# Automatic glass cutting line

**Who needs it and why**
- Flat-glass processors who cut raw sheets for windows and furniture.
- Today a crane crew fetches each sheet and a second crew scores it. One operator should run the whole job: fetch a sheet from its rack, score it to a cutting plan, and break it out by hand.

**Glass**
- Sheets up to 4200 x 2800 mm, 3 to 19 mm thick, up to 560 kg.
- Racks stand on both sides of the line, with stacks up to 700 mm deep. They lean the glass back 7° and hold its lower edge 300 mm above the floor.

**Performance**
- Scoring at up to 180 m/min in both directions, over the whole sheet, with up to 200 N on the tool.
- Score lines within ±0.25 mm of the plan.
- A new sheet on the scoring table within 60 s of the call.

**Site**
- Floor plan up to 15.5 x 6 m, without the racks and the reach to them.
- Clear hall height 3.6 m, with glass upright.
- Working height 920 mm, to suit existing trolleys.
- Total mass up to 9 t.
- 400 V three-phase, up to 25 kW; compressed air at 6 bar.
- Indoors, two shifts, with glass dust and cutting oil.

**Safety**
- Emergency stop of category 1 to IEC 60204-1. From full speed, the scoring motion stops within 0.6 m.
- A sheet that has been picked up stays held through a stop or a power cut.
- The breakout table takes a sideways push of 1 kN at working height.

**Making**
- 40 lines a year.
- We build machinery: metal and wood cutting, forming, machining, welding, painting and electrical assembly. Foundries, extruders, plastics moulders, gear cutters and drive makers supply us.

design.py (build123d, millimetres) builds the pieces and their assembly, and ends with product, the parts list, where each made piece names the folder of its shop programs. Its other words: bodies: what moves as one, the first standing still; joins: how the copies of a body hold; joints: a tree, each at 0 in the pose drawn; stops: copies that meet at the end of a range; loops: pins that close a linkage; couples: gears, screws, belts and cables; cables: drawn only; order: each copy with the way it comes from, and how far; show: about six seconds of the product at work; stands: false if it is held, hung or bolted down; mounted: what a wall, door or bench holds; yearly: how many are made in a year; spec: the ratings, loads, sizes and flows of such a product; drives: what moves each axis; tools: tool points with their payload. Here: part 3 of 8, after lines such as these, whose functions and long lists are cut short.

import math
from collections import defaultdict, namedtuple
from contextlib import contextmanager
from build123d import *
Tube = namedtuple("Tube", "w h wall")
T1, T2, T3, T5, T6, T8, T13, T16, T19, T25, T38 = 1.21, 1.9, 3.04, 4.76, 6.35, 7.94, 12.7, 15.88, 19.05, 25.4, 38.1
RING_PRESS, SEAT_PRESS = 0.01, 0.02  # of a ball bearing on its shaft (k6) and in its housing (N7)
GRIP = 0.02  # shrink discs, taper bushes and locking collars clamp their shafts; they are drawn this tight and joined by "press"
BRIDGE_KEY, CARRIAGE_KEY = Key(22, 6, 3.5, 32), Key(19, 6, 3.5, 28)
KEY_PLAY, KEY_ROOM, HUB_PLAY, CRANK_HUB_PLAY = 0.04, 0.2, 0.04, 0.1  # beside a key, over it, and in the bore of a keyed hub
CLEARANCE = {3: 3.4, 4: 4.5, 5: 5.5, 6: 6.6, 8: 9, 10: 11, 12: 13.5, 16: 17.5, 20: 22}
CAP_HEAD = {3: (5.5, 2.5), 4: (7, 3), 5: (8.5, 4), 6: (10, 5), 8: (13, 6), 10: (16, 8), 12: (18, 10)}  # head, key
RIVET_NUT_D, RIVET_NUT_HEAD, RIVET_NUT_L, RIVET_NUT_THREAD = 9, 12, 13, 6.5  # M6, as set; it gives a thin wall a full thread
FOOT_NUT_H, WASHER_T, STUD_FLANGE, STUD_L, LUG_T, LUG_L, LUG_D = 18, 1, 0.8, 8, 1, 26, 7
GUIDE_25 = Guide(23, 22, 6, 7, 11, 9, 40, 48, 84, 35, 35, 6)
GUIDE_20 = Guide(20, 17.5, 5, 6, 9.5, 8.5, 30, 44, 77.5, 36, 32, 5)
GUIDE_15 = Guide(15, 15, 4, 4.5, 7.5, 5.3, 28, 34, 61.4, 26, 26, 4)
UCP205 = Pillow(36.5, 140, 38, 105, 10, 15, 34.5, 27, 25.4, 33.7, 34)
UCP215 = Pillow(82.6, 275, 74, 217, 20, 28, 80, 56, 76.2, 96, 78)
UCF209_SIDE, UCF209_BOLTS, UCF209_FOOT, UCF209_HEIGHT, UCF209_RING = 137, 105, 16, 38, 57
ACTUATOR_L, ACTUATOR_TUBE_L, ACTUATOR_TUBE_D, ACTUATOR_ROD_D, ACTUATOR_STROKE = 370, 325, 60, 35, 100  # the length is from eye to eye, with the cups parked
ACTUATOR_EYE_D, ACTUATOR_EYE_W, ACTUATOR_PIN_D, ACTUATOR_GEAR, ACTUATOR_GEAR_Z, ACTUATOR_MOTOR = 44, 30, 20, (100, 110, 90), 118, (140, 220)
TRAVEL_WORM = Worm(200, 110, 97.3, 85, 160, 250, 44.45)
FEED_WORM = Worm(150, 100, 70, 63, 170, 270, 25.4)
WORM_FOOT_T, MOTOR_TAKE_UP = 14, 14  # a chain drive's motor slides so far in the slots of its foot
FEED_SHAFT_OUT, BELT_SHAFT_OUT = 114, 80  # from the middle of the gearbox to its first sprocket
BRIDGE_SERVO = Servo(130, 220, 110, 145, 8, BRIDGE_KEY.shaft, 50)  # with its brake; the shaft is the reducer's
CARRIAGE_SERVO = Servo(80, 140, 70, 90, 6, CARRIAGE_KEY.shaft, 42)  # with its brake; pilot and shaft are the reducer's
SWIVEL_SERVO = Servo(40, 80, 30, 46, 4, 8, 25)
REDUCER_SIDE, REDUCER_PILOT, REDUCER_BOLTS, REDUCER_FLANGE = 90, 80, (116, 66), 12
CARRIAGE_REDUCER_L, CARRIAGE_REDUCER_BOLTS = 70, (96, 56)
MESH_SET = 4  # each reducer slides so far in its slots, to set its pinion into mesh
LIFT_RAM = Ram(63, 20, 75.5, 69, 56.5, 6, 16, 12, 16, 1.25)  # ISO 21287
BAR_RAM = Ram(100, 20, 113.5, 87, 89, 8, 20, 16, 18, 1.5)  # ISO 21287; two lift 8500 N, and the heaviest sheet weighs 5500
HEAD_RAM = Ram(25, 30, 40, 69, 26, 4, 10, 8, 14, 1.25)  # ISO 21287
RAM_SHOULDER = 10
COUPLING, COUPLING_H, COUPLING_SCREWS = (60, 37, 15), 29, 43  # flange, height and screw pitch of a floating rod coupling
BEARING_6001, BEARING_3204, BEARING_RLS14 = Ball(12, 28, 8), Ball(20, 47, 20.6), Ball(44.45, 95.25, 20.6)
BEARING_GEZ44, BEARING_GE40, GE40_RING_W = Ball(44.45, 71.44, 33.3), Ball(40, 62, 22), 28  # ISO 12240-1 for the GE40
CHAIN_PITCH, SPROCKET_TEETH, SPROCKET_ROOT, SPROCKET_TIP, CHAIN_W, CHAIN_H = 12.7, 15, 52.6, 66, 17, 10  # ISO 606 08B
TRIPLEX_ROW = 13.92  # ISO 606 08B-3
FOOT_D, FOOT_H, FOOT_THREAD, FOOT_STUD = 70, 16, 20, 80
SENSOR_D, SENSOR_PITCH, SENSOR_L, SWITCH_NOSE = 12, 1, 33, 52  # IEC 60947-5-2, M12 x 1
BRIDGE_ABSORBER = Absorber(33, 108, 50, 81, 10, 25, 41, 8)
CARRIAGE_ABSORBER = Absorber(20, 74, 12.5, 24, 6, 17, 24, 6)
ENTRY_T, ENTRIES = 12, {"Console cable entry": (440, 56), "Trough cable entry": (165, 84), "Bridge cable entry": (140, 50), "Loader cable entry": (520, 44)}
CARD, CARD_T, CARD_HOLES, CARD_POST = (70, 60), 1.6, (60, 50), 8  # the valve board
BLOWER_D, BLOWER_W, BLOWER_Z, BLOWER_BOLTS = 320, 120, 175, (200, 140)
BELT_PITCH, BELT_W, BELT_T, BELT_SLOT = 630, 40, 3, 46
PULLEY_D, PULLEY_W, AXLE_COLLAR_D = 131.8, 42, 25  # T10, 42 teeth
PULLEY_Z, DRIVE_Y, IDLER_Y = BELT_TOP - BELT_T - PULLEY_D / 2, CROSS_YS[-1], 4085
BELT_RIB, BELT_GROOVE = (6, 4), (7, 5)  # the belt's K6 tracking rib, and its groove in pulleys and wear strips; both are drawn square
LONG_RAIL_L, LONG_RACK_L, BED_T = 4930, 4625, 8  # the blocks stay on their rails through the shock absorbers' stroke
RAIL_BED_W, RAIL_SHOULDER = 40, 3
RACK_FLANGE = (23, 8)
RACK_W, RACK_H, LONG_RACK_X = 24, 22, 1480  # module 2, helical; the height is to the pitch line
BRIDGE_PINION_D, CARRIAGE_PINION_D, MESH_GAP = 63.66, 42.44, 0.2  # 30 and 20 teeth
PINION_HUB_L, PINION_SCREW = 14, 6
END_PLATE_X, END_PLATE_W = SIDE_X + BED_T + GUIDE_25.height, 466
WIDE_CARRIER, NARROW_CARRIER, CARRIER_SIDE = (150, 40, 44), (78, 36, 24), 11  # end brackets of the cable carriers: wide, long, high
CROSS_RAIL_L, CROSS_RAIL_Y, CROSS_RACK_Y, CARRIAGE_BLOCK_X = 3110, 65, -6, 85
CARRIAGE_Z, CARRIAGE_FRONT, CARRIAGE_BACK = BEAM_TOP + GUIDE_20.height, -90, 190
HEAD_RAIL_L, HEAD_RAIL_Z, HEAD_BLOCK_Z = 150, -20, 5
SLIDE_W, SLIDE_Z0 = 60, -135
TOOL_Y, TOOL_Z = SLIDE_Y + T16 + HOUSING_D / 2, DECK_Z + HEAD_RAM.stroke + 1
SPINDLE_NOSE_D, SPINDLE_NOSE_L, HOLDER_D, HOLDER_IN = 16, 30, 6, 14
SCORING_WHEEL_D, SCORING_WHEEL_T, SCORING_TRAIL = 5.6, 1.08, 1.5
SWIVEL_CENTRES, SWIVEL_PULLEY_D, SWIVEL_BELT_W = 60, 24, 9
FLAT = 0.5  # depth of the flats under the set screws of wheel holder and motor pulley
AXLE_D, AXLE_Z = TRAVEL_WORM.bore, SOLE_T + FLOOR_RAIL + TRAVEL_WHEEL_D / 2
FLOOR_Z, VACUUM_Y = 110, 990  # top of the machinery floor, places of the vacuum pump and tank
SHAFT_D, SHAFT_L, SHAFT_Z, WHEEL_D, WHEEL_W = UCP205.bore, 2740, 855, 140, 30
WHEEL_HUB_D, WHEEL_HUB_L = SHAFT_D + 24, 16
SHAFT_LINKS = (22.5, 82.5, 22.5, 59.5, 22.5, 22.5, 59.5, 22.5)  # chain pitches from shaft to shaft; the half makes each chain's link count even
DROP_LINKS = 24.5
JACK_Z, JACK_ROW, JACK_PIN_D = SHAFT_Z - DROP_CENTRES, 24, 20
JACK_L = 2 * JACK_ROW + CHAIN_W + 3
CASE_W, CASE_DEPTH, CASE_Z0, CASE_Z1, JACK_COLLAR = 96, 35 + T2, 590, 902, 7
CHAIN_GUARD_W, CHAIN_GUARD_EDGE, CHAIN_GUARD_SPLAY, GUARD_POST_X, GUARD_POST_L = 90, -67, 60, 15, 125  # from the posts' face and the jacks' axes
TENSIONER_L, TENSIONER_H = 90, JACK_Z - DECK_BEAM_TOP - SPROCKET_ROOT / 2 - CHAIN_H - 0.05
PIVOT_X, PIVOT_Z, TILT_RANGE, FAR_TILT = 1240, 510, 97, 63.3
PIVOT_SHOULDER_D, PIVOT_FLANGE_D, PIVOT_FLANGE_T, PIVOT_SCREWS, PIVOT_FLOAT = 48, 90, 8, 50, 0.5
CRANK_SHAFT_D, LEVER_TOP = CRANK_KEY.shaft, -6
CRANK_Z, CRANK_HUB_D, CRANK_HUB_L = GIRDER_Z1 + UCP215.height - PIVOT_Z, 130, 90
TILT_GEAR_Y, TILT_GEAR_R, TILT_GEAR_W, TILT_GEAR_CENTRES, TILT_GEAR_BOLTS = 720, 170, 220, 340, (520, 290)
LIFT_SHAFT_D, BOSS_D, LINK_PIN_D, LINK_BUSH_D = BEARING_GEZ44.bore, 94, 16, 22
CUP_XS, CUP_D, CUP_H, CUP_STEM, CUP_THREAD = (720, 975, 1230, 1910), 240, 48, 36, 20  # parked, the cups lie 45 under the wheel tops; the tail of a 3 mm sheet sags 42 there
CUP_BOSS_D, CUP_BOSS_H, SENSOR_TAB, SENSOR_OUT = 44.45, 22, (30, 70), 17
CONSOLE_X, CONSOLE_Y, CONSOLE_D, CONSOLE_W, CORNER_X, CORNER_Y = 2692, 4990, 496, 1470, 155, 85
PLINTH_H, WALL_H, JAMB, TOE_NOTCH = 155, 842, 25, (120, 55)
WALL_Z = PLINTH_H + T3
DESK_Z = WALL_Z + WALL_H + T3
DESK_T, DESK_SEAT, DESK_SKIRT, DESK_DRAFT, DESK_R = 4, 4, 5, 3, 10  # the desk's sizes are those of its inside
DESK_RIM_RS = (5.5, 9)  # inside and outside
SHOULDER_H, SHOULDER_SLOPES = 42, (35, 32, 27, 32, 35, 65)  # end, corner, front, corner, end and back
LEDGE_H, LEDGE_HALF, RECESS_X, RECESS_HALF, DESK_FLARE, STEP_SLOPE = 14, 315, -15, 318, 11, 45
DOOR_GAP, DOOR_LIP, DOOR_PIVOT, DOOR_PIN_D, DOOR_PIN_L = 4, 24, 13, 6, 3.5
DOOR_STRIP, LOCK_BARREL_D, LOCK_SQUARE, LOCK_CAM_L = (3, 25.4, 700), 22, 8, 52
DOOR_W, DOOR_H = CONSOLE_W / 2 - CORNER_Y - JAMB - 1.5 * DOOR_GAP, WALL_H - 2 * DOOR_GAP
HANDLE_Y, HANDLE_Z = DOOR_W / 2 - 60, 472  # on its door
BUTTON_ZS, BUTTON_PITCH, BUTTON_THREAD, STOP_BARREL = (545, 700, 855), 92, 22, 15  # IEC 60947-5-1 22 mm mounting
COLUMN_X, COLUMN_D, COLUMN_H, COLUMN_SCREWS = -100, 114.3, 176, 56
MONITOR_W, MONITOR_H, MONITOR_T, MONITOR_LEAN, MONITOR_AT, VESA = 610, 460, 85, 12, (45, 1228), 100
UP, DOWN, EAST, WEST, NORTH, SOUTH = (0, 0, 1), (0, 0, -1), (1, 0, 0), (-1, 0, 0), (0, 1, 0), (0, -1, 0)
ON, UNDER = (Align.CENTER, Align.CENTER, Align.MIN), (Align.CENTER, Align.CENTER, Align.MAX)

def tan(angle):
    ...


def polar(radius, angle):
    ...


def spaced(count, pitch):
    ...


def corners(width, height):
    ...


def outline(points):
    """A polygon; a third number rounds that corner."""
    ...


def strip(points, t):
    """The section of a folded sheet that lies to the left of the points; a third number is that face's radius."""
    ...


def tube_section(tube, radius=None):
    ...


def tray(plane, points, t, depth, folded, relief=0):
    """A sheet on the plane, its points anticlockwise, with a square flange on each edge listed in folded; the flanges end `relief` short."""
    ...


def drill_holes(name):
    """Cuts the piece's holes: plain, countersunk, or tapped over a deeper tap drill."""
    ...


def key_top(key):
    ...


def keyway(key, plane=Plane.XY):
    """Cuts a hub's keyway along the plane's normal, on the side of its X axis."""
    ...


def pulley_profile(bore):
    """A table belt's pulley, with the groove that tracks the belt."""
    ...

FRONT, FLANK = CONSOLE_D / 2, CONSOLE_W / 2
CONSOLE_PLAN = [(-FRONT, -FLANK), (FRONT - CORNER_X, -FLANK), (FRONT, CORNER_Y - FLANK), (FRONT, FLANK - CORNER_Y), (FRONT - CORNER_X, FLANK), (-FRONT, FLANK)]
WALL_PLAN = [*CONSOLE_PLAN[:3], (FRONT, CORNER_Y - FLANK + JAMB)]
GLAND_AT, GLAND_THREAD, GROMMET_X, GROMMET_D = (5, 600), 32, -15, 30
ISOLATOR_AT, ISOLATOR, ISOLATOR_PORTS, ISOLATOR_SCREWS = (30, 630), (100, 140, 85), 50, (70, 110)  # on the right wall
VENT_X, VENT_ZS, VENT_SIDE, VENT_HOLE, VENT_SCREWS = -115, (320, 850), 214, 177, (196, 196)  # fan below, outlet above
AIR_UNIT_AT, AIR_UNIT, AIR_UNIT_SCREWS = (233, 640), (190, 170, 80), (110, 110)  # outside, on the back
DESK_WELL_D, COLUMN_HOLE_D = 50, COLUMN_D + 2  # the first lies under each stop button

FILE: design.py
def make_right_console_wall():
    # Carries the main isolator, the fan and its outlet.
    with BuildPart() as part:
        extrude(strip(WALL_PLAN, T2), amount=WALL_H)
        mirror(about=Plane.XZ, mode=Mode.REPLACE)
        with BuildSketch(Plane.XZ.offset(-FLANK)):
            with Locations(*[(VENT_X, z - WALL_Z) for z in VENT_ZS]):
                RectangleRounded(VENT_HOLE, VENT_HOLE, 2)
            with Locations((ISOLATOR_AT[0], ISOLATOR_AT[1] - WALL_Z)):
                SlotCenterToCenter(ISOLATOR_PORTS, 34)
        extrude(amount=2 * T2, both=True, mode=Mode.SUBTRACT)
        drill_holes("Right console wall")
    return part.part


def make_console_back():
    with BuildPart() as part:
        with BuildSketch(Plane.YZ):
            Rectangle(CONSOLE_W - 2 * T2, WALL_H, align=(Align.CENTER, Align.MIN))
        extrude(amount=T2)
        drill_holes("Console back")
    return part.part


UPRIGHT, GEAR_PLATE, GEAR_PLATE_Y, GEAR_SCREWS = Tube(25.4, 50.8, 3.2), (570, 720), 325, (530, 660)
LOCK_DEPTH = DOOR_LIP + DOOR_STRIP[0] + UPRIGHT.w  # from the face of the door to the back of the middle upright


def make_console_upright():
    # Four carry the gear plates; the doors lock to the fifth.
    with BuildPart() as part:
        extrude(tube_section(UPRIGHT), amount=WALL_H / 2, both=True)
        drill_holes("Console upright")
    return part.part


def make_left_gear_plate():
    # Carries the switchgear and goes in through one door; left bare, to be earthed.
    with BuildPart() as part:
        with BuildSketch(Plane.YZ):
            RectangleRounded(*GEAR_PLATE, 8)
        extrude(amount=T6)
        drill_holes("Left gear plate")
    return part.part


def make_right_gear_plate():
    # Carries the amplifiers and goes in through one door; left bare, to be earthed.
    with BuildPart() as part:
        with BuildSketch(Plane.YZ):
            RectangleRounded(*GEAR_PLATE, 8)
        extrude(amount=T6)
        drill_holes("Right gear plate")
    return part.part


def make_valve_board():
    # Four low-side switches for 24 V solenoid valves, and three through terminals for signals
    with BuildPart() as part:
        with BuildSketch():
            RectangleRounded(*CARD, 3)
            with GridLocations(*CARD_HOLES, 2, 2):
                Circle(1.6, mode=Mode.SUBTRACT)
        extrude(amount=CARD_T)
    return part.part


DOOR_FACE = [(-DOOR_W / 2, 0), (DOOR_W / 2, 0), (DOOR_W / 2, DOOR_H), (-DOOR_W / 2, DOOR_H)]


def make_plain_door():
    with BuildPart() as part:
        tray(Plane.YZ, DOOR_FACE, T2, DOOR_LIP, (0, 1, 2, 3))
        drill_holes("Plain door")
    return part.part


def make_handle_door():
    with BuildPart() as part:
        tray(Plane.YZ, DOOR_FACE, T2, DOOR_LIP, (0, 1, 2, 3))
        with BuildSketch(Plane.YZ):
            with Locations((HANDLE_Y, HANDLE_Z)):
                Circle(LOCK_BARREL_D / 2 + 0.25)
        extrude(amount=T2, mode=Mode.SUBTRACT)
        drill_holes("Handle door")
    return part.part


def make_pivot_pad():
    # Takes a door's pivot screw under the floor.
    with BuildPart() as part:
        with BuildSketch():
            RectangleRounded(18, 60, 3)
        extrude(amount=T8)
        drill_holes("Pivot pad")
    return part.part


def make_door_strip():
    # On the plain door; the locked door shuts it in.
    with BuildPart() as part:
        with BuildSketch():
            Rectangle(DOOR_STRIP[0], DOOR_STRIP[1])
        extrude(amount=DOOR_STRIP[2] / 2, both=True)
    return part.part


def make_lock_cam():
    # Turns behind the middle upright.
    with BuildPart() as part:
        with BuildSketch():
            with Locations((LOCK_CAM_L / 2 - 8, 0)):
                RectangleRounded(LOCK_CAM_L + 16, 36, 8)
            Rectangle(LOCK_SQUARE + 0.2, LOCK_SQUARE + 0.2, mode=Mode.SUBTRACT)
        extrude(amount=T5)
    return part.part


def sloped_block(plan, z, height, slopes, grown):
    """A block over the plan, whose corners run anticlockwise; each side rises at its slope, and is then moved out by `grown`."""
    with BuildPart() as block:
        with Locations((0, 0, z + abs(grown))):
            Box(2 * CONSOLE_D, 2 * CONSOLE_W, height, align=ON)
        for a, b, slope in zip(plan, [*plan[1:], plan[0]], slopes):
            way, (rise, run) = (Vector(*b) - Vector(*a)).normalized(), polar(1, slope)
            normal = Vector(way.Y * run, -way.X * run, rise)
            split(bisect_by=Plane(Vector(*a, z) + normal * grown, z_dir=normal), keep=Keep.BOTTOM)
    return block.part


def is_crease(part, edge):
    a, b = (face.normal_at(edge @ 0.5) for face in part.faces() if edge in face.edges())
    return a.get_angle(b) > 1


def desk_form(skin, skirt):
    """The desk as a solid, `skin` outside its inner face: two shoulders, the ledge between them, the recess, and a skirt round the roof."""
    plan = [(x - math.copysign(DESK_SEAT, x), y - math.copysign(DESK_SEAT, y)) for x, y in CONSOLE_PLAN]
    with BuildPart() as form:
        add(sloped_block(plan, 0, SHOULDER_H, SHOULDER_SLOPES, skin))
        for z, back, half in ((LEDGE_H, -FRONT, LEDGE_HALF), (0, RECESS_X, RECESS_HALF)):
            mouth = half + (FRONT - back) * tan(DESK_FLARE)
            add(sloped_block([(back, -half), (FRONT, -mouth), (FRONT, mouth), (back, half)], z, 2 * SHOULDER_H, [180 - STEP_SLOPE] * 4, -skin), mode=Mode.SUBTRACT)
        for hollow, radius in ((True, DESK_R - skin), (False, DESK_R + skin)):
            creases = form.edges().filter_by_position(Axis.Z, skin + 1, 2 * SHOULDER_H).filter_by(lambda edge: is_crease(form.part, edge))
            fillet([edge for edge in creases if edge.is_interior == hollow], radius)
        with BuildPart():
            with BuildSketch(Plane.XY.offset(skin)):
                offset(outline(CONSOLE_PLAN), DESK_RIM_RS[0] + skin)
            rim = extrude(amount=-skin - skirt, taper=-DESK_DRAFT)
            fillet(rim.edges().group_by(Axis.Z)[-1], DESK_RIM_RS[skin > 0])
    return form.part


def make_desk():
    # One vacuum-formed shell; its rim and the floor of its recess lie on the roof.
    with BuildPart() as part:
        add(desk_form(DESK_T, DESK_SKIRT))
        add(desk_form(0, 2 * DESK_SKIRT), mode=Mode.SUBTRACT)
        with Locations((COLUMN_X, 0)):
            Cylinder(COLUMN_HOLE_D / 2, SHOULDER_H, align=ON, mode=Mode.SUBTRACT)
        drill_holes("Desk")
    return part.part


def make_column_flange():
    # Closes the column's foot, which is screwed to the roof from below.
    with BuildPart() as part:
        with BuildSketch():
            Circle(COLUMN_D / 2)
            Circle(25, mode=Mode.SUBTRACT)
        extrude(amount=T13)
        drill_holes("Column flange")
    return part.part


def make_monitor_column():
    with BuildPart() as part:
        with BuildSketch():
            Circle(COLUMN_D / 2)
            Circle(COLUMN_D / 2 - 3, mode=Mode.SUBTRACT)
        extrude(amount=COLUMN_H)
    return part.part


COLUMN_TOP = DESK_Z + T13 + COLUMN_H
MONITOR_BACK_X = MONITOR_AT[0] - MONITOR_T / math.cos(math.radians(MONITOR_LEAN)) + (MONITOR_AT[1] - COLUMN_TOP) * tan(MONITOR_LEAN)


def make_monitor_bracket():
    # Caps the column and leans back with the monitor; VESA 100 holes.
    with BuildPart() as part:
        heel = MONITOR_BACK_X - COLUMN_X
        extrude(Plane.XZ * strip([(-COLUMN_D / 2 - 6, 0), (heel, 0), (heel - 310 * tan(MONITOR_LEAN), 310)], T6), amount=VESA / 2 + 15, both=True)
        with Locations((GROMMET_X, 0)):
            Cylinder(GROMMET_D / 2, 3 * T6, mode=Mode.SUBTRACT)
        drill_holes("Monitor bracket")
    return part.part


# ---------------------------------------------------------------- Bought guides, bearings and drives


def rail_section(guide, play=0.0):
    w, h = guide.rail_w / 2 + play, guide.rail_h
    side = [(w, -play), (w, 0.45 * h), (w - 3, 0.58 * h), (w - 3, 0.68 * h), (w, 0.8 * h), (w, h + play)]
    return outline(side + [(-y, z) for y, z in side[::-1]])


def guide_rail(guide, length, holes):
    """A profile rail along X."""
    with BuildPart() as part:
        extrude(Plane.YZ * rail_section(guide), amount=length / 2, both=True)
        with Locations(*[(x, 0, guide.rail_h) for x in holes]):
            CounterBoreHole(guide.hole / 2, guide.sink_d / 2, guide.sink)
    return part.part


def guide_block(guide, name):
    with BuildPart() as part:
        with Locations((0, 0, 5)):
            Box(0.7 * guide.block_l, guide.block_w, guide.height - 5, align=ON)
            Box(guide.block_l, guide.block_w - 2, guide.height - 6.5, align=ON)  # end caps with wipers
        extrude(Plane.YZ * rail_section(guide, 0.1), amount=guide.block_l, both=True, mode=Mode.SUBTRACT)
        drill_holes(name)
    return part.part


def ring_section(bore, outside, length, play=0.0):
    """A turning ring with the bead that locates it in its unit."""
    r, big, h, bead = bore / 2, outside / 2 + play, length / 2, min(length / 6, 5) + play
    return Plane.XZ * outline([(r, -h), (big, -h), (big, -bead), (big + 2, -bead), (big + 2, bead), (big, bead), (big, h), (r, h)])


def inner_ring(bore, outside, length, name=None):
    with BuildPart() as part:
        revolve(ring_section(bore, outside, length), Axis.Z)
        drill_holes(name)
    return part.part


def outer_ring(ball, inside=None):
    with BuildPart() as part:
        Cylinder(ball.outside / 2, ball.width)
        chamfer(part.edges().filter_by(GeomType.CIRCLE), 0.5)
        revolve(ring_section(0, inside or 1.4 * ball.bore, ball.width, 0.05), Axis.Z, mode=Mode.SUBTRACT)
    return part.part


def pillow_block(size):
    """The shaft lies along Y through the origin."""
    with BuildPart() as part:
        with BuildSketch(Plane.XY.offset(-size.height)):
            RectangleRounded(size.length, size.width, 0.3 * size.width)
            with GridLocations(size.bolts, 1, 2, 1):
                Circle(CLEARANCE[size.bolt] / 2, mode=Mode.SUBTRACT)
        extrude(amount=size.foot)
        with BuildSketch(Plane.XZ):
            Circle(size.hub)
            Rectangle(2 * size.hub, size.height, align=(Align.CENTER, Align.MAX))
        extrude(amount=size.body / 2, both=True)
        revolve(Rot(90, 0, 0) * ring_section(0, size.ring, size.ring_l, 0.05), Axis.Y, mode=Mode.SUBTRACT)
    return part.part


def induction_motor(plane, d, length):
    """A finned motor with its brake and fan cowl, standing on the plane."""
    with BuildSketch(plane) as frame:
        Circle(d / 2 - 8)
        with PolarLocations(d / 2 - 6, 16):
            Rectangle(11, 5)
    extrude(frame.sketch, amount=0.65 * length)
    cowl = outline([(0, 0.65 * length), (d / 2, 0.65 * length), (d / 2, length, 15), (0, length)])
    revolve(plane.location * (Plane.XZ * cowl), Axis(plane.origin, plane.z_dir))


def worm_bolts(size):
    return corners(size.length - 40, size.width + 32)


def worm_gearmotor(size, take_up=2):
    """The output lies along Y through the origin, the motor points along +X."""
    with BuildPart() as part:
        with BuildSketch(Plane.XY.offset(-size.foot)):
            RectangleRounded(size.length, size.width + 58, 8)
            with Locations(*worm_bolts(size)):
                SlotCenterToCenter(take_up, CLEARANCE[10], mode=Mode.SUBTRACT)
        extrude(amount=WORM_FOOT_T)
        half, top = size.length / 2, size.rise + 45
        extrude(Plane.XZ * outline([(-half, -size.foot), (half, -size.foot), (half, top, 10), (-half, top, 60)]), amount=size.width / 2, both=True)
        induction_motor(Plane((half, 0, size.rise), z_dir=EAST), size.motor_d, size.motor_l)
        revolve(Rot(90, 0, 0) * ring_section(0, size.bore + 20, size.width + 10, 0.05), Axis.Y, mode=Mode.SUBTRACT)
    return part.part


def servo_body(plane, size):
    """Flange, stator with clipped corners, and encoder cap, standing on the plane."""
    with BuildSketch(plane) as flange:
        RectangleRounded(size.flange, size.flange, 3)
    extrude(flange.sketch, amount=8)
    with BuildSketch(plane) as stator:
        Rectangle(size.flange, size.flange)
        across = size.circle - CAP_HEAD[size.screw][0] - 2
        Rectangle(across, across, rotation=45, mode=Mode.INTERSECT)
    extrude(stator.sketch, amount=0.8 * size.length)
    with BuildSketch(plane) as encoder:
        Circle(0.4 * size.flange)
    extrude(encoder.sketch, amount=size.length)


def servo(size, name):
    """The flange lies on z = 0, the shaft points down."""
    with BuildPart() as part:
        servo_body(Plane.XY, size)
        Cylinder(size.pilot / 2, 2.5, align=UNDER)
        revolve(Pos(0, 0, 15) * ring_section(0, size.shaft, 40, 0.05), Axis.Z, mode=Mode.SUBTRACT)
        drill_holes(name)
    return part.part


def output_shaft(d, length):
    with BuildPart() as part:
        revolve(Pos(0, 0, 15) * ring_section(0, d, 36), Axis.Z)
        Cylinder(d / 2, length, align=UNDER)
        chamfer(part.edges().sort_by(Axis.Z)[0], 0.5)
    return part.part


def reducer_shaft(key, length):
    """It comes with its key, which is drawn as one with it"""
    with BuildPart() as part:
        add(output_shaft(key.shaft, length))
        with BuildSketch(Plane.YZ):
            with Locations((0, key.length / 2 + 3 - length)):
                SlotOverall(key.length, key.side - KEY_PLAY, rotation=90)
        extrude(amount=key_top(key))
    return part.part


def pinion_blank(name, key, d, width):
    """A pinion to its pitch circle, with a hub for the set screw over its key; the teeth are left out"""
    with BuildPart() as part:
        Cylinder(d / 2, width)
        Cylinder(key_top(key) + PINION_SCREW, width / 2 + PINION_HUB_L, align=ON)
        Hole((key.shaft + HUB_PLAY) / 2)
        keyway(key)
        drill_holes(name)
    return part.part


def cylinder_body(ram):
    """The front face lies on z = 0, the rod comes out upward."""
    with BuildPart() as part:
        with BuildSketch():
            RectangleRounded(ram.side, ram.side, 6)
            with GridLocations(ram.holes, ram.holes, 2, 2):
                Circle(CLEARANCE[ram.screw] / 2, mode=Mode.SUBTRACT)
        extrude(amount=-ram.length)
        Cylinder(ram.rod / 2 + 0.05, 15, align=UNDER, mode=Mode.SUBTRACT)
        with Locations((0, 0, -15)):
            Cylinder(ram.bore / 2, ram.stroke + 12, align=UNDER, mode=Mode.SUBTRACT)
    return part.part


def cylinder_rod(ram):
    with BuildPart() as part:
        with Locations((0, 0, -15 - ram.stroke)):
            Cylinder(ram.bore / 2 - 0.05, 12, align=UNDER)
            Cylinder(ram.rod / 2, 15 + ram.stroke + RAM_SHOULDER, align=ON)
        with Locations((0, 0, RAM_SHOULDER)):
            Cylinder(ram.stud / 2, ram.stud_l, align=ON)
    return part.part


def loop_section(centres, inside, thickness):
    with BuildSketch() as sketch:
        with Locations((centres / 2, 0)):
            SlotCenterToCenter(centres, inside + 2 * thickness)
            SlotCenterToCenter(centres, inside, mode=Mode.SUBTRACT)
    return sketch.sketch


def belt(centres, inside, thickness, width):
    """The back of a timing belt; its teeth and those of its pulleys are left out"""
    with BuildPart() as part:
        extrude(loop_section(centres, inside, thickness), amount=width / 2, both=True)
    return part.part


def chain(links, strands=1):
    """Drawn taut, as a band with a groove for each row of teeth"""
    with BuildPart() as part:
        extrude(loop_section(links * CHAIN_PITCH, SPROCKET_ROOT + 0.1, CHAIN_H), amount=(CHAIN_W + (strands - 1) * TRIPLEX_ROW) / 2, both=True)
        for z in spaced(strands, TRIPLEX_ROW):
            extrude(Pos(0, 0, z) * loop_section(links * CHAIN_PITCH, SPROCKET_ROOT - 2, 8.5), amount=4, both=True, mode=Mode.SUBTRACT)
    return part.part


def sprocket(bore, length, rows, row_pitch=JACK_ROW):
    with BuildPart() as part:
        Cylinder(SPROCKET_ROOT / 2, length)
        with BuildSketch(*[Plane.XY.offset(z) for z in spaced(rows, row_pitch)]):
            with PolarLocations(0, SPROCKET_TEETH):
                Polygon((SPROCKET_ROOT / 2 - 1, -3), (SPROCKET_TIP / 2, -0.8), (SPROCKET_TIP / 2, 0.8), (SPROCKET_ROOT / 2 - 1, 3), align=None)
        extrude(amount=3.5, both=True)
        Hole(bore / 2)
    return part.part


def box_unit(name, width, height, depth):
    """A cased unit on a mounting plate that stands out at both ends."""
    with BuildPart() as part:
        Box(width, height + 4 * UNIT_EAR, UNIT_PLATE, align=ON)
        with BuildSketch():
            RectangleRounded(width, height, 3)
        extrude(amount=depth)
        drill_holes(name)
    return part.part


def hexagon_post(flats, height, thread, length):
    with BuildPart() as part:
        with BuildSketch():
            RegularPolygon(flats / 2, 6, major_radius=False)
        extrude(amount=height)
        Cylinder(thread / 2, length, align=UNDER)
    return part.part


def ring_nut(flats, thread, height):
    with BuildPart() as part:
        with BuildSketch():
            RegularPolygon(flats / 2, 6, major_radius=False)
            Circle(thread / 2, mode=Mode.SUBTRACT)
        extrude(amount=-height)
    return part.part

def stud_unit(profile, thread, length):
    """A round unit on z = 0 with a threaded stud below."""
    with BuildPart() as part:
        revolve(Plane.XZ * outline([(0, -length), (thread / 2, -length), (thread / 2, 0), *profile]), Axis.Z)
    return part.part


LONG_RAIL_HOLES, CROSS_RAIL_HOLES, HEAD_RAIL_HOLES = (spaced(count, 60) for count in (82, 52, 3))
LONG_RACK_HOLES = [(-(RACK_W + RACK_FLANGE[0]) / 2, y) for y in spaced(37, 125)]
CROSS_RACK_HOLES, RACK_HOLE, RACK_SINK = [(x, -2) for x in spaced(25, 125)], 7, (11, 7)  # sink: across, deep


def make_rail_bed():
    # Cast on the welded frame against ground straightedges, which are set parallel within 0.03; its thickness takes up the frame's error,
    # and the rail lies on its shoulder. No mill here takes the frame
    with BuildPart() as part:
        half, flank = RAIL_BED_W / 2, GUIDE_25.rail_w / 2
        section = [(-half, -BED_T), (half, -BED_T), (half, 0), (-flank, 0), (-flank, RAIL_SHOULDER), (-half, RAIL_SHOULDER)]
        extrude(Plane.YZ * outline(section), amount=LONG_RAIL_L / 2, both=True)
        with Locations(*[(x, 0) for x in LONG_RAIL_HOLES]):
            Hole(CLEARANCE[GUIDE_25.screw] / 2)
    return part.part


def make_rack_bed():
    # Cast with the rail bed, against the same straightedge
    with BuildPart() as part:
        with Locations((-RACK_FLANGE[0] / 2, 0)):
            Box(RACK_W + RACK_FLANGE[0], LONG_RACK_L, BED_T, align=ON)
        with Locations(*LONG_RACK_HOLES):
            Hole(CLEARANCE[6] / 2)
    return part.part


def make_long_rail():
    return guide_rail(GUIDE_25, LONG_RAIL_L, LONG_RAIL_HOLES)


def make_bridge_block():
    return guide_block(GUIDE_25, "Bridge block")


def make_cross_rail():
    return guide_rail(GUIDE_20, CROSS_RAIL_L, CROSS_RAIL_HOLES)


def make_carriage_block():
    return guide_block(GUIDE_20, "Carriage block")


def make_head_rail():
    return guide_rail(GUIDE_15, HEAD_RAIL_L, HEAD_RAIL_HOLES)


def make_head_block():
    return guide_block(GUIDE_15, "Head block")


def make_long_rack():
    # Butted from stock lengths, and drawn as one
    with BuildPart() as part:
        Box(RACK_W, LONG_RACK_L, RACK_H, align=UNDER)
        with Locations((-(RACK_W + RACK_FLANGE[0]) / 2, 0)):
            Box(RACK_FLANGE[0], LONG_RACK_L, RACK_FLANGE[1], align=UNDER)
        drill_holes("Long rack")
    return part.part


def make_bridge_pinion():
    return pinion_blank("Bridge pinion", BRIDGE_KEY, BRIDGE_PINION_D, RACK_W)


def make_cross_rack():
    # Butted from stock lengths, and drawn as one
    with BuildPart() as part:
        Box(CROSS_RAIL_L, RACK_H, RACK_W, align=ON)
        with Locations(*[(x, y, RACK_W) for x, y in CROSS_RACK_HOLES]):
            CounterBoreHole(RACK_HOLE / 2, RACK_SINK[0] / 2, RACK_SINK[1])
    return part.part


def make_carriage_pinion():
    return pinion_blank("Carriage pinion", CARRIAGE_KEY, CARRIAGE_PINION_D, RACK_W - 3)


def make_bridge_servo():
    with BuildPart() as part:
        with BuildSketch():
            RectangleRounded(REDUCER_BOLTS[0] + 22, REDUCER_SIDE, 6)
            with Locations(*corners(*REDUCER_BOLTS)):
                SlotCenterToCenter(MESH_SET, CLEARANCE[8], rotation=90, mode=Mode.SUBTRACT)
        extrude(amount=REDUCER_FLANGE)
        Box(REDUCER_SIDE, REDUCER_SIDE, 118, align=ON)
        Cylinder(REDUCER_PILOT / 2, 10, align=UNDER)
        with BuildSketch(Plane((0, REDUCER_SIDE / 2, 72), x_dir=EAST, z_dir=NORTH)):
            Circle(REDUCER_SIDE / 2 - 2)  # the input stage
        extrude(amount=70)
        servo_body(Plane((0, REDUCER_SIDE / 2 + 70, 76), x_dir=EAST, z_dir=NORTH), BRIDGE_SERVO)
        revolve(Pos(0, 0, 15) * ring_section(0, BRIDGE_SERVO.shaft, 60, 0.05), Axis.Z, mode=Mode.SUBTRACT)
    return part.part


def make_bridge_servo_shaft():
    return reducer_shaft(BRIDGE_KEY, END_PLATE_X + T16 - LONG_RACK_X + RACK_W / 2)


def make_carriage_servo():
    # Through its reducer the carriage has six times the rotor's inertia.
    with BuildPart() as part:
        with BuildSketch():
            RectangleRounded(CARRIAGE_REDUCER_BOLTS[0] + 16, CARRIAGE_SERVO.flange, 6)
            with Locations(*corners(*CARRIAGE_REDUCER_BOLTS)):
                SlotCenterToCenter(MESH_SET, CLEARANCE[6], rotation=90, mode=Mode.SUBTRACT)
        extrude(amount=REDUCER_FLANGE)
        Cylinder(CARRIAGE_SERVO.flange / 2 - 1, CARRIAGE_REDUCER_L, align=ON)
        Cylinder(CARRIAGE_SERVO.pilot / 2, 5, align=UNDER)
        servo_body(Plane.XY.offset(CARRIAGE_REDUCER_L), CARRIAGE_SERVO)
        revolve(Pos(0, 0, 15) * ring_section(0, CARRIAGE_SERVO.shaft, 50, 0.05), Axis.Z, mode=Mode.SUBTRACT)
    return part.part


def make_carriage_servo_shaft():
    return reducer_shaft(CARRIAGE_KEY, CARRIAGE_SERVO.shaft_l)


def make_swivel_servo():
    return servo(SWIVEL_SERVO, "Swivel servo")


def make_swivel_servo_shaft():
    with BuildPart() as part:
        add(output_shaft(SWIVEL_SERVO.shaft, SWIVEL_SERVO.shaft_l))
        with Locations((SWIVEL_SERVO.shaft / 2, 0, -8)):
            Box(2 * FLAT, SWIVEL_SERVO.shaft, SWIVEL_SERVO.shaft_l, align=UNDER, mode=Mode.SUBTRACT)
    return part.part


def make_motor_pulley():
    with BuildPart() as part:
        Cylinder(SWIVEL_PULLEY_D / 2, 14)
        with Locations(*[(0, 0, z) for z in spaced(2, SWIVEL_BELT_W + 3)]):
            Cylinder(SWIVEL_PULLEY_D / 2 + 2, 1)
        Hole(SWIVEL_SERVO.shaft / 2 + 0.01)
        drill_holes("Motor pulley")
    return part.part


SWIVEL_BELT_Z = 18  # above the spindle housing


def make_spindle_pulley():
    with BuildPart() as part:
        Cylinder(SWIVEL_PULLEY_D / 2, 14)
        Cylinder(SPINDLE_NOSE_D / 2, SWIVEL_BELT_Z, align=UNDER)
        Hole(BEARING_6001.bore / 2 + 0.01)
        drill_holes("Spindle pulley")
    return part.part


def make_swivel_belt():
    return belt(SWIVEL_CENTRES, SWIVEL_PULLEY_D + 0.05, 1.5, SWIVEL_BELT_W)


def make_drive_pulley():
    with BuildPart() as part:
        revolve(Plane.XZ * outline(pulley_profile(SHAFT_D - GRIP)), Axis.Z)
    return part.part


def make_table_belt():
    with BuildPart() as part:
        add(belt(DRIVE_Y - IDLER_Y, PULLEY_D + 0.1, BELT_T, BELT_W))
        extrude(loop_section(DRIVE_Y - IDLER_Y, PULLEY_D - 2 * BELT_RIB[1], BELT_RIB[1] + 1), amount=BELT_RIB[0] / 2, both=True)
    return part.part


def make_lift_cylinder():
    return cylinder_body(LIFT_RAM)


def make_lift_piston():
    return cylinder_rod(LIFT_RAM)


def make_rod_coupling():
    # Its nut floats sideways in the flange; drawn as one
    with BuildPart() as part:
        with BuildSketch():
            RegularPolygon(19 / 2, 6, major_radius=False)
        extrude(amount=COUPLING_H)
        with Locations((0, 0, COUPLING_H)):
            Box(*COUPLING, align=UNDER)
        drill_holes("Rod coupling")
    return part.part


def make_bar_cylinder():
    return cylinder_body(BAR_RAM)


def make_bar_piston():
    return cylinder_rod(BAR_RAM)


def make_scoring_cylinder():
    return cylinder_body(HEAD_RAM)


def make_scoring_piston():
    return cylinder_rod(HEAD_RAM)


def make_spindle_bearing():
    return outer_ring(BEARING_6001)


def make_spindle_bearing_ring():
    return inner_ring(BEARING_6001.bore, 1.4 * BEARING_6001.bore, BEARING_6001.width)


def make_idler_bearing():
    return outer_ring(BEARING_3204)


def make_idler_bearing_ring():
    return inner_ring(BEARING_3204.bore, 1.4 * BEARING_3204.bore, BEARING_3204.width)


def make_outer_axle_bearing():
    return outer_ring(BEARING_RLS14)


def make_outer_axle_bearing_ring():
    return inner_ring(AXLE_D - RING_PRESS, 1.4 * BEARING_RLS14.bore, BEARING_RLS14.width)


def make_pillow_block():
    return pillow_block(UCP205)


def make_pillow_block_ring():
    return inner_ring(UCP205.bore - GRIP, UCP205.ring, UCP205.ring_l)


def make_crank_bearing():
    return pillow_block(UCP215)


def make_crank_bearing_ring():
    return inner_ring(UCP215.bore + 0.04, UCP215.ring, UCP215.ring_l, "Crank bearing ring")


AXLE_RING_Z = 26  # from the face of the flange


def make_axle_bearing():
    with BuildPart() as part:
        with BuildSketch(Plane.XY.offset(-AXLE_RING_Z)):
            RectangleRounded(UCF209_SIDE, UCF209_SIDE, 16)
        extrude(amount=UCF209_FOOT)
        with Locations((0, 0, -AXLE_RING_Z)):
            Cylinder(52, UCF209_HEIGHT, align=ON)
        revolve(ring_section(0, UCF209_RING, 60, 0.05), Axis.Z, mode=Mode.SUBTRACT)
        drill_holes("Axle bearing")
    return part.part


def make_axle_bearing_ring():
    return inner_ring(AXLE_D + 0.04, UCF209_RING, 49, "Axle bearing ring")


def make_pivot_bearing():
    return outer_ring(BEARING_GE40, PIVOT_SHOULDER_D + 3)


def make_pivot_bearing_ring():
    return inner_ring(BEARING_GE40.bore, PIVOT_SHOULDER_D + 3, GE40_RING_W)


def actuator_eye(z):
    with Locations((0, 0, z)):
        Cylinder(ACTUATOR_EYE_D / 2, ACTUATOR_EYE_W, rotation=(90, 0, 0))
        Cylinder(ACTUATOR_PIN_D / 2, ACTUATOR_EYE_W, rotation=(90, 0, 0), mode=Mode.SUBTRACT)


def make_lift_actuator():
    # It stands on its eye, along Z; the motor points along +Y.
    with BuildPart() as part:
        Box(ACTUATOR_EYE_D - 4, ACTUATOR_EYE_W, ACTUATOR_GEAR_Z, align=ON)
        actuator_eye(0)
        with Locations((0, 0, ACTUATOR_GEAR_Z)):
            Box(*ACTUATOR_GEAR)
            Cylinder(ACTUATOR_TUBE_D / 2, ACTUATOR_TUBE_L - ACTUATOR_GEAR_Z, align=ON)
        induction_motor(Plane((0, ACTUATOR_GEAR[1] / 2, ACTUATOR_GEAR_Z), z_dir=NORTH), *ACTUATOR_MOTOR)
        with Locations((0, 0, ACTUATOR_TUBE_L)):
            Cylinder(ACTUATOR_ROD_D / 2 + 0.05, 30, align=UNDER, mode=Mode.SUBTRACT)
        with Locations((0, 0, ACTUATOR_TUBE_L - 30)):
            Cylinder(ACTUATOR_ROD_D / 2 + 5.05, ACTUATOR_STROKE + 30, align=UNDER, mode=Mode.SUBTRACT)
    return part.part


def make_lift_actuator_rod():
    with BuildPart() as part:
        nut = ACTUATOR_TUBE_L - ACTUATOR_STROKE - 54
        with Locations((0, 0, nut)):
            Cylinder(ACTUATOR_ROD_D / 2 + 5, 30, align=ON)
            Cylinder(ACTUATOR_ROD_D / 2, ACTUATOR_TUBE_L + 4 - nut, align=ON)
            Cylinder(ACTUATOR_EYE_W / 2 - 2, ACTUATOR_L - nut, align=ON)
        actuator_eye(ACTUATOR_L)
    return part.part


def make_lift_bearing():
    return outer_ring(BEARING_GEZ44)


def make_lift_bearing_ring():
    return inner_ring(LIFT_SHAFT_D + 0.04, 1.4 * BEARING_GEZ44.bore, BEARING_GEZ44.width + 5.6)


def make_travel_gearmotor():
    return worm_gearmotor(TRAVEL_WORM)


def make_travel_gearmotor_hub():
    return inner_ring(TRAVEL_WORM.bore - GRIP, TRAVEL_WORM.bore + 20, TRAVEL_WORM.width + 10)


def worm_shaft(length):
    with BuildPart() as part:
        revolve(ring_section(0, FEED_WORM.bore + 20, FEED_WORM.width + 10), Axis.Z)
        Cylinder(FEED_WORM.bore / 2, length, align=ON)
        chamfer(part.edges().sort_by(Axis.Z)[-1], 1)
    return part.part


def make_feed_gearmotor():
    return worm_gearmotor(FEED_WORM, MOTOR_TAKE_UP)


def make_feed_gearmotor_shaft():
    return worm_shaft(FEED_SHAFT_OUT + 2 * JACK_ROW + 11)


def make_belt_gearmotor():
    return worm_gearmotor(FEED_WORM, MOTOR_TAKE_UP)


def make_belt_gearmotor_shaft():
    return worm_shaft(BELT_SHAFT_OUT + 25)


TILT_GEAR_FOOT_X, TILT_GEAR_FOOT_T = 210, 27


def make_tilt_gearmotor():
    with BuildPart() as part:
        foot = PIVOT_Z + CRANK_Z - FLOOR_Z
        side = [(-TILT_GEAR_R, -foot), (TILT_GEAR_CENTRES + 130, -foot), (TILT_GEAR_CENTRES + 130, TILT_GEAR_R - 40, 100), (-TILT_GEAR_R, TILT_GEAR_R, 140)]
        extrude(Plane.XZ * outline(side), amount=TILT_GEAR_W / 2, both=True)
        with Locations((TILT_GEAR_FOOT_X, 0, -foot)):
            Box(TILT_GEAR_BOLTS[0] + 60, TILT_GEAR_BOLTS[1] + 50, TILT_GEAR_FOOT_T, align=ON)
        induction_motor(Plane((TILT_GEAR_CENTRES, -TILT_GEAR_W / 2, 0), z_dir=SOUTH), 200, 380)
        revolve(Rot(90, 0, 0) * ring_section(0, 110, TILT_GEAR_W + 40, 0.05), Axis.Y, mode=Mode.SUBTRACT)
        drill_holes("Tilt gearmotor")
    return part.part


def make_tilt_gearmotor_hub():
    return inner_ring(CRANK_SHAFT_D - GRIP, 110, TILT_GEAR_W + 40)


def make_sprocket():
    return sprocket(SHAFT_D - GRIP, CHAIN_W + 3, 1)


def make_jack_sprocket():
    return sprocket(JACK_PIN_D, JACK_L, 3)


def make_belt_sprocket():
    return sprocket(SHAFT_D - GRIP, CHAIN_W + 2 * TRIPLEX_ROW, 3, TRIPLEX_ROW)


def make_belt_chain():
    # It pulls 4.1 kN at 125 N m: 27 MPa in its joints, and an eleventh of its breaking load.
    return chain(DROP_LINKS, 3)


def make_drop_chain():
    return chain(DROP_LINKS)


def make_short_chain():
    return chain(SHAFT_LINKS[0])


def make_middle_chain():
    return chain(SHAFT_LINKS[3])


def make_long_chain():
    return chain(SHAFT_LINKS[1])


def make_chain_tensioner():
    # Its sprung shoe lifts the slack run; case and shoe are drawn as one
    with BuildPart() as part:
        half, case = TENSIONER_L / 2, TENSIONER_H - 12
        Box(CHAIN_W + 3, TENSIONER_L + 4 * UNIT_EAR, UNIT_PLATE, align=ON)
        with BuildSketch(Plane.YZ):
            with BuildLine():
                Polyline((-half, case), (-half, 0), (half, 0), (half, case))
                ThreePointArc((half, case), (0, TENSIONER_H), (-half, case))
            make_face()
        extrude(amount=(CHAIN_W + 3) / 2, both=True)
        drill_holes("Chain tensioner")
    return part.part


def make_conveyor_wheel():
    with BuildPart() as part:
        r, hub, rim, half = SHAFT_D / 2 + 0.05, WHEEL_HUB_D / 2, WHEEL_D / 2, WHEEL_W / 2
        side = [(hub, half), (28, half - 7), (rim - 20, half - 7), (rim - 16, half), (rim - 5, half), (rim, half - 5)]
        boss = [(r, -half), (r, half + WHEEL_HUB_L), (hub, half + WHEEL_HUB_L)]
        revolve(Plane.XZ * outline(boss + side + [(x, -z) for x, z in side[::-1]]), Axis.Z)
        drill_holes("Conveyor wheel")
    return part.part


def make_suction_cup():
    with BuildPart() as part:
        stem = CUP_STEM - CUP_BOSS_H
        rim, top, stud = CUP_D / 2, stem + CUP_H, CUP_THREAD / 2
        section = [(4, -CUP_THREAD), (stud, -CUP_THREAD), (stud, 0), (20, 0), (20, 10), (14, 10), (14, stem), (rim - 25, stem), (rim - 15, stem + 10),
                   (rim - 15, stem + 26), (rim, top - 10), (rim, top), (rim - 8, top), (rim - 28, top - 18), (4, top - 18)]
        revolve(Plane.XZ * outline(section), Axis.Z)
        with Locations((14, 0, top - 18)):
            Cylinder(3, 18, align=ON)  # the feeler: the cup's own valve stays shut until glass presses it
    return part.part


HOLDER_OUT = CARRIAGE_Z + SLIDE_Z0 - SPINDLE_NOSE_L - TOOL_Z - SCORING_WHEEL_D / 2  # from the spindle's nose to the axle


def make_wheel_holder():
    with BuildPart() as part:
        Cylinder(HOLDER_D / 2 - 0.01, HOLDER_IN, align=ON)
        split(bisect_by=Plane.YZ.offset(HOLDER_D / 2 - FLAT), keep=Keep.BOTTOM)  # the flat clocks the wheel to the spindle
        Cylinder(5, HOLDER_OUT + 1.3, align=UNDER)
        with Locations((0, SCORING_TRAIL, -HOLDER_OUT)):
            Box(SCORING_WHEEL_T + 0.06, 14, SCORING_WHEEL_D + 1, mode=Mode.SUBTRACT)
            Cylinder(0.7, 6, rotation=(0, 90, 0))  # the axle
    return part.part


def make_scoring_wheel():
    with BuildPart() as part:
        rim, half = SCORING_WHEEL_D / 2, SCORING_WHEEL_T / 2
        flank = rim - half / tan(145 / 2)
        revolve(Plane.XZ * outline([(0.72, -half), (flank, -half), (rim, 0), (flank, half), (0.72, half)]), Axis.Z)
    return part.part


# ---------------------------------------------------------------- Bought air, vacuum and electric units


def make_blower():
    with BuildPart() as part:
        Box(BLOWER_BOLTS[0] + 40, BLOWER_BOLTS[1] + 40, 12, align=ON)
        Box(100, 120, BLOWER_Z - 60, align=ON)
        induction_motor(Plane((0, 110, BLOWER_Z), z_dir=SOUTH), 170, 280)
        with BuildSketch(Plane.XZ.offset(-110)):
            with Locations((0, BLOWER_Z)):
                Circle(BLOWER_D / 2)
                Rectangle(BLOWER_D / 2 + 40, BLOWER_D / 2, align=Align.MIN)  # the outlet
        extrude(amount=-BLOWER_W)
        with Locations((0, 110 + BLOWER_W, BLOWER_Z)):
            Cylinder(60, 30, rotation=(90, 0, 0), mode=Mode.SUBTRACT)  # the screened inlet
        drill_holes("Blower")
    return part.part


def make_vacuum_pump():
    with BuildPart() as part:
        Box(150, 400 + 4 * UNIT_EAR, UNIT_PLATE, align=ON)
        with Locations((0, 110, 0)):
            Box(150, 160, 170, align=ON)
        induction_motor(Plane((0, 30, 90), z_dir=SOUTH), 150, 215)
        drill_holes("Vacuum pump")
    return part.part


def make_vacuum_tank():
    with BuildPart() as part:
        Box(150, 400 + 4 * UNIT_EAR, UNIT_PLATE, align=ON)
        Box(60, 240, 200, align=ON)  # saddle and valve block
        revolve(Pos(0, 0, 90) * outline([(0, -190), (75, -190, 50), (75, 190, 50), (0, 190)]), Axis((0, 0, 90), NORTH))
        drill_holes("Vacuum tank")
    return part.part


UNIT_EAR, UNIT_PLATE = 12, 4
MUSHROOM = [(15, 0), (15, 32), (20, 32), (20, 48, 8), (0, 48)]
UNITS = {  # width, height, depth
    "Servo amplifier": (70, 180, 190),
    "Swivel amplifier": (45, 170, 135),
    "Computer": (240, 180, 90),
    "Inverter": (80, 160, 140),
    "Tilt inverter": (100, 160, 165),
    "PLC": (130, 100, 75),
    "Brake relays": (90, 80, 70),
    "Pump starter": (45, 100, 110),
    "Terminal block": (110, 60, 50),
    "Buffered supply": (55, 100, 115),
    "Power supply": (65, 125, 115),
    "Contactor": (55, 160, 110),
    "Safety relay": (25, 100, 115),
    "Main breaker": (200, 100, 80),
    "Valve island": (70, 140, 70),
    "Stop station": (72, 80, 56),
    "Sensor box": (50, 80, 30),
    "Beam manifold": (60, 110, 50),
    "Pressure valve": (45, 50, 70),
}


def make_servo_amplifier():
    return box_unit("Servo amplifier", *UNITS["Servo amplifier"])


def make_swivel_amplifier():
    return box_unit("Swivel amplifier", *UNITS["Swivel amplifier"])


def make_computer():
    return box_unit("Computer", *UNITS["Computer"])


def make_inverter():
    return box_unit("Inverter", *UNITS["Inverter"])


def make_tilt_inverter():
    return box_unit("Tilt inverter", *UNITS["Tilt inverter"])


def make_plc():
    return box_unit("PLC", *UNITS["PLC"])


def make_brake_relays():
    return box_unit("Brake relays", *UNITS["Brake relays"])


def make_pump_starter():
    return box_unit("Pump starter", *UNITS["Pump starter"])


def make_terminal_block():
    return box_unit("Terminal block", *UNITS["Terminal block"])


def make_buffered_supply():
    return box_unit("Buffered supply", *UNITS["Buffered supply"])


def make_power_supply():
    return box_unit("Power supply", *UNITS["Power supply"])


def make_contactor():
    return box_unit("Contactor", *UNITS["Contactor"])


def make_safety_relay():
    return box_unit("Safety relay", *UNITS["Safety relay"])


def make_main_breaker():
    return box_unit("Main breaker", *UNITS["Main breaker"])


def make_valve_island():
    return box_unit("Valve island", *UNITS["Valve island"])


def make_air_service_unit():
    with BuildPart() as part:
        with BuildSketch():
            RectangleRounded(*AIR_UNIT[:2], 6)
        extrude(amount=AIR_UNIT[2])
        with Locations(*[(x, 45, AIR_UNIT[2]) for x in spaced(2, 80)]):
            Cylinder(20, 22, align=ON)  # shut-off knob and gauge
        drill_holes("Air service unit")
    return part.part


def make_main_isolator():
    with BuildPart() as part:
        with BuildSketch():
            RectangleRounded(*ISOLATOR[:2], 8)
        extrude(amount=ISOLATOR[2])
        with Locations((0, 0, ISOLATOR[2])):
            Cylinder(32, 12, align=ON)
            Box(14, 70, 32, align=ON)  # the handle
        drill_holes("Main isolator")
    return part.part


def vent(name, depth):
    """A louvred filter frame on the wall, with its case behind it."""
    with BuildPart() as part:
        with BuildSketch():
            RectangleRounded(VENT_SIDE, VENT_SIDE, 6)
        extrude(amount=14)
        Box(VENT_HOLE - 2, VENT_HOLE - 2, depth, align=UNDER)
        with GridLocations(1, 16, 1, 10):
            Box(VENT_HOLE - 20, 8, 2 * depth + 30, mode=Mode.SUBTRACT)
        drill_holes(name)
    return part.part


def make_filter_fan():
    return vent("Filter fan", 90)


def make_outlet_filter():
    return vent("Outlet filter", 20)


def make_stop_station():
    with BuildPart() as part:
        add(box_unit("Stop station", *UNITS["Stop station"]))
        revolve(Pos(0, 0, UNITS["Stop station"][2]) * (Plane.XZ * outline([(0, 0), *MUSHROOM])), Axis.Z)
    return part.part


def make_sensor_box():
    return box_unit("Sensor box", *UNITS["Sensor box"])


def make_beam_manifold():
    return box_unit("Beam manifold", *UNITS["Beam manifold"])


def make_pressure_valve():
    return box_unit("Pressure valve", *UNITS["Pressure valve"])


def make_levelling_foot():
    with BuildPart() as part:
        revolve(Plane.XZ * outline([(0, 0), (14, 0), (18, FOOT_H - 6), (FOOT_D / 2, FOOT_H - 6), (FOOT_D / 2, FOOT_H), (0, FOOT_H)]), Axis.Z)
        Cylinder(FOOT_THREAD / 2, FOOT_STUD, align=UNDER)
        with GridLocations(FOOT_D - 18, 1, 2, 1):
            Hole(CLEARANCE[8] / 2)
    return part.part


def shock_absorber(size):
    """Its button's face lies on z = 0, over its rod and threaded body; drawn extended and as one"""
    Cylinder(size.button / 2, size.nose - size.stroke, align=UNDER)
    Cylinder(size.rod / 2, size.nose, align=UNDER)
    with Locations((0, 0, -size.nose)):
        Cylinder(size.thread / 2, size.body, align=UNDER)


def make_bridge_absorber():
    with BuildPart() as part:
        shock_absorber(BRIDGE_ABSORBER)
    return part.part


def make_bridge_absorber_nut():
    return ring_nut(BRIDGE_ABSORBER.flats, BRIDGE_ABSORBER.thread, BRIDGE_ABSORBER.nut)


def make_carriage_absorber():
    with BuildPart() as part:
        shock_absorber(CARRIAGE_ABSORBER)
    return part.part


def make_carriage_absorber_nut():
    return ring_nut(CARRIAGE_ABSORBER.flats, CARRIAGE_ABSORBER.thread, CARRIAGE_ABSORBER.nut)


def make_oil_cup():
    return stud_unit([(8, 0), (8, 14), (19, 18), (19, 75, 5), (0, 75)], 8, 8)


def make_oil_nozzle():
    with BuildPart() as part:
        add(hexagon_post(8, 8, 4, 4))
        with BuildLine(Plane.YZ) as spout:
            FilletPolyline((0, 4), (-34, 4), (-60, -15), radius=10)
        with BuildSketch(Plane((0, 0, 4), z_dir=SOUTH)):
            Circle(1.5)
        sweep(path=spout.line)
    return part.part


SENSOR_SIDE = [(8, 0), (8, 4), (SENSOR_D / 2, 4), (SENSOR_D / 2, SENSOR_L), (0, SENSOR_L)]  # with its lock nut


def make_proximity_switch():
    return stud_unit(SENSOR_SIDE, SENSOR_D, SWITCH_NOSE)


def make_carriage_switch():
    return stud_unit(SENSOR_SIDE, SENSOR_D, 15)


def make_glass_sensor():
    return stud_unit(SENSOR_SIDE, SENSOR_D, 12)


def make_hose_fitting():
    with BuildPart() as part:
        revolve(Plane.XZ * outline([(3.5, -7), (6, -7), (6, 0), (9, 0), (9, 16), (3.5, 16)]), Axis.Z)
    return part.part


def make_grease_nipple():
    with BuildPart() as part:
        add(hexagon_post(7, 3, 6, 5))
        revolve(Plane.XZ * outline([(0, 3), (2.4, 3), (2.4, 6), (3.25, 7.5), (2, 10), (0, 10)]), Axis.Z)
    return part.part


def make_desk_screw():
    return stud_unit([(6, 0), (6, 10), (12, 10), (12, 14.5), (11.5, 15), (0, 15)], 6, 16)


def make_desk_post():
    with BuildPart() as part:
        add(hexagon_post(13, SHOULDER_H, 6, 14))
        drill_holes("Desk post")
    return part.part


def make_board_post():
    with BuildPart() as part:
        add(hexagon_post(5.5, CARD_POST, 3, 5))
        drill_holes("Board post")
    return part.part


def make_case_post():
    with BuildPart() as part:
        add(hexagon_post(10, CASE_DEPTH - T2, 6, 8))
        drill_holes("Case post")
    return part.part


def make_guard_post():
    with BuildPart() as part:
        add(hexagon_post(10, GUARD_POST_L, 6, 8))
        drill_holes("Guard post")
    return part.part


def make_mains_gland():
    with BuildPart() as part:
        add(hexagon_post(36, 26, GLAND_THREAD, 10))
        chamfer(part.edges().group_by(Axis.Z)[-1], 3)
        Hole(MAINS[0] / 2)
    return part.part


def make_gland_nut():
    return ring_nut(36, GLAND_THREAD, 5)


def make_grommet():
    with BuildPart() as part:
        side = [(4, T6 / 2 + 3), (GROMMET_D / 2 - 0.5, T6 / 2 + 3), (GROMMET_D / 2 + 1.2, T6 / 2), (GROMMET_D / 2, T6 / 2)]
        revolve(Plane.XZ * outline(side + [(x, -z) for x, z in side[::-1]]), Axis.Z)
    return part.part


def cable_entry(name):
    """A split frame whose rubber inserts line the window and grip each cable."""
    with BuildPart() as part:
        with BuildSketch():
            RectangleRounded(*ENTRIES[name], 3)
        extrude(amount=ENTRY_T)
        drill_holes(name)
    return part.part


def make_console_cable_entry():
    return cable_entry("Console cable entry")


def make_trough_cable_entry():
    return cable_entry("Trough cable entry")


def make_bridge_cable_entry():
    return cable_entry("Bridge cable entry")


def make_loader_cable_entry():
    return cable_entry("Loader cable entry")


def carrier_bracket(name, size):
    """An end bracket of a cable carrier; the cables pass along Y. The links between two of them are drawn as two bands, with the cables"""
    with BuildPart() as part:
        with BuildSketch(Plane.XZ):
            with Locations((0, size[2] / 2)):
                Rectangle(size[0], size[2])
                RectangleRounded(size[0] - 2 * CARRIER_SIDE, size[2] - 8, 2, mode=Mode.SUBTRACT)
        extrude(amount=size[1] / 2, both=True)
        drill_holes(name)
    return part.part


def make_bridge_carrier_end():
    return carrier_bracket("Bridge carrier end", WIDE_CARRIER)


def make_carriage_carrier_end():
    return carrier_bracket("Carriage carrier end", NARROW_CARRIER)


def make_loader_carrier_end():
    return carrier_bracket("Loader carrier end", NARROW_CARRIER)


def make_earth_stud():
    with BuildPart() as part:
        Cylinder(8, STUD_FLANGE, align=ON)
        Cylinder(3, STUD_FLANGE + STUD_L, align=ON)
    return part.part


def make_earth_lug():
    with BuildPart() as part:
        with BuildSketch():
            Circle(6)
            Rectangle(LUG_L / 2 + 2, LUG_D - 2, align=(Align.MIN, Align.CENTER))
            Circle(3.2, mode=Mode.SUBTRACT)
        extrude(amount=LUG_T)
        with BuildSketch(Plane.YZ.offset(LUG_L / 2)):
            with Locations((0, LUG_D / 2)):
                RegularPolygon(LUG_D / 2, 6, major_radius=False)  # the crimped barrel
        extrude(amount=LUG_L / 2)
    return part.part


def make_push_button():
    return stud_unit([(20, 0), (20, 10), (15, 10), (15, 16, 2), (0, 16)], BUTTON_THREAD, 40)


def make_selector_switch():
    return stud_unit([(33, 0), (33, 8), (24, 8), (22, 28, 4), (0, 28)], BUTTON_THREAD, 40)


def make_stop_button():
    return stud_unit([(15, 0), (15, 10), (18, 10), (18, 22, 7), (0, 22)], BUTTON_THREAD, STOP_BARREL)


def make_vacuum_alarm():
    return stud_unit([(15, 0), (15, 14, 3), (0, 14)], BUTTON_THREAD, 40)


def make_button_nut():
    return ring_nut(27, BUTTON_THREAD, 7)


def make_pedal():
    with BuildPart() as part:
        extrude(Plane.XZ * outline([(-75, 0), (75, 0), (75, 50, 10), (-75, 22, 8)]), amount=45, both=True)
    return part.part


SCREEN, SCREEN_Z = (540, 330), 265


def make_monitor():
    with BuildPart() as part:
        with BuildSketch(Plane.YZ):
            RectangleRounded(MONITOR_W, MONITOR_H, 40, align=(Align.CENTER, Align.MIN))
        extrude(amount=-MONITOR_T)
        chamfer(part.edges().group_by(Axis.X)[0], 20)
        fillet(part.edges().group_by(Axis.X)[-1], 8)
        with Locations((0, 0, SCREEN_Z)):
            Box(6, *SCREEN, mode=Mode.SUBTRACT)
        drill_holes("Monitor")
    return part.part


def make_screen():
    with BuildPart() as part:
        with Locations((-2, 0, SCREEN_Z)):
            Box(2, *SCREEN)
    return part.part


def make_door_handle():
    with BuildPart() as part:
        with BuildSketch():
            RectangleRounded(26, 130, 8)
        extrude(amount=16)
        chamfer(part.edges().group_by(Axis.Z)[-1], 3)
        Cylinder(LOCK_BARREL_D / 2, LOCK_DEPTH - 4, align=UNDER)
        revolve(Pos(0, 0, -20) * ring_section(0, 14, 2 * LOCK_DEPTH, 0.05), Axis.Z, mode=Mode.SUBTRACT)
        drill_holes("Door handle")
    return part.part


def make_lock_spindle():
    with BuildPart() as part:
        revolve(Pos(0, 0, -20) * ring_section(0, 14, 2 * (LOCK_DEPTH - 20)), Axis.Z)
        with Locations((0, 0, LOCK_DEPTH - 40)):
            Box(2.3, 8, 24, mode=Mode.SUBTRACT)  # the keyway
        with Locations((0, 0, -LOCK_DEPTH)):
            Box(LOCK_SQUARE, LOCK_SQUARE, T5 - 0.5, align=UNDER)
        drill_holes("Lock spindle")
    return part.part


def make_door_pivot():
    with BuildPart() as part:
        Cylinder(4, T3, align=UNDER)
        with Locations((0, 0, -T3)):
            Cylinder(8, DOOR_GAP - 0.4, align=UNDER)
        Cylinder(DOOR_PIN_D / 2 - 0.05, T3 + DOOR_GAP + DOOR_PIN_L, align=UNDER)
    return part.part


def make_door_foot_pivot():
    with BuildPart() as part:
        add(hexagon_post(13, 5, 8, T8 + T3 + DOOR_GAP - 0.1))
        Cylinder(DOOR_PIN_D / 2 - 0.05, T8 + T3 + DOOR_GAP + 2 * DOOR_PIN_L, align=UNDER)
    return part.part


# ---------------------------------------------------------------- Fasteners


def make_rivet_nut():
    # Drawn without the collar that folds out behind the wall
    with BuildPart() as part:
        r, head, neck = RIVET_NUT_D / 2, RIVET_NUT_HEAD / 2, RIVET_NUT_THREAD - RIVET_NUT_L
        revolve(Plane.XZ * outline([(3.6, 0), (head, 0), (r, r - head), (r, -RIVET_NUT_L), (3, -RIVET_NUT_L), (3, neck), (3.6, neck)]), Axis.Z)
    return part.part


def make_foot_nut():
    with BuildPart() as part:
        with BuildSketch():
            RegularPolygon(30 / 2, 6, major_radius=False)
            Circle(20 / 2, mode=Mode.SUBTRACT)
        extrude(amount=FOOT_NUT_H)
    return part.part


def make_earth_nut():
    with BuildPart() as part:
        with BuildSketch():
            RegularPolygon(10 / 2, 6, major_radius=False)
            Circle(6 / 2, mode=Mode.SUBTRACT)
        extrude(amount=5.2)
    return part.part


CAM_WASHER_T = 1.6
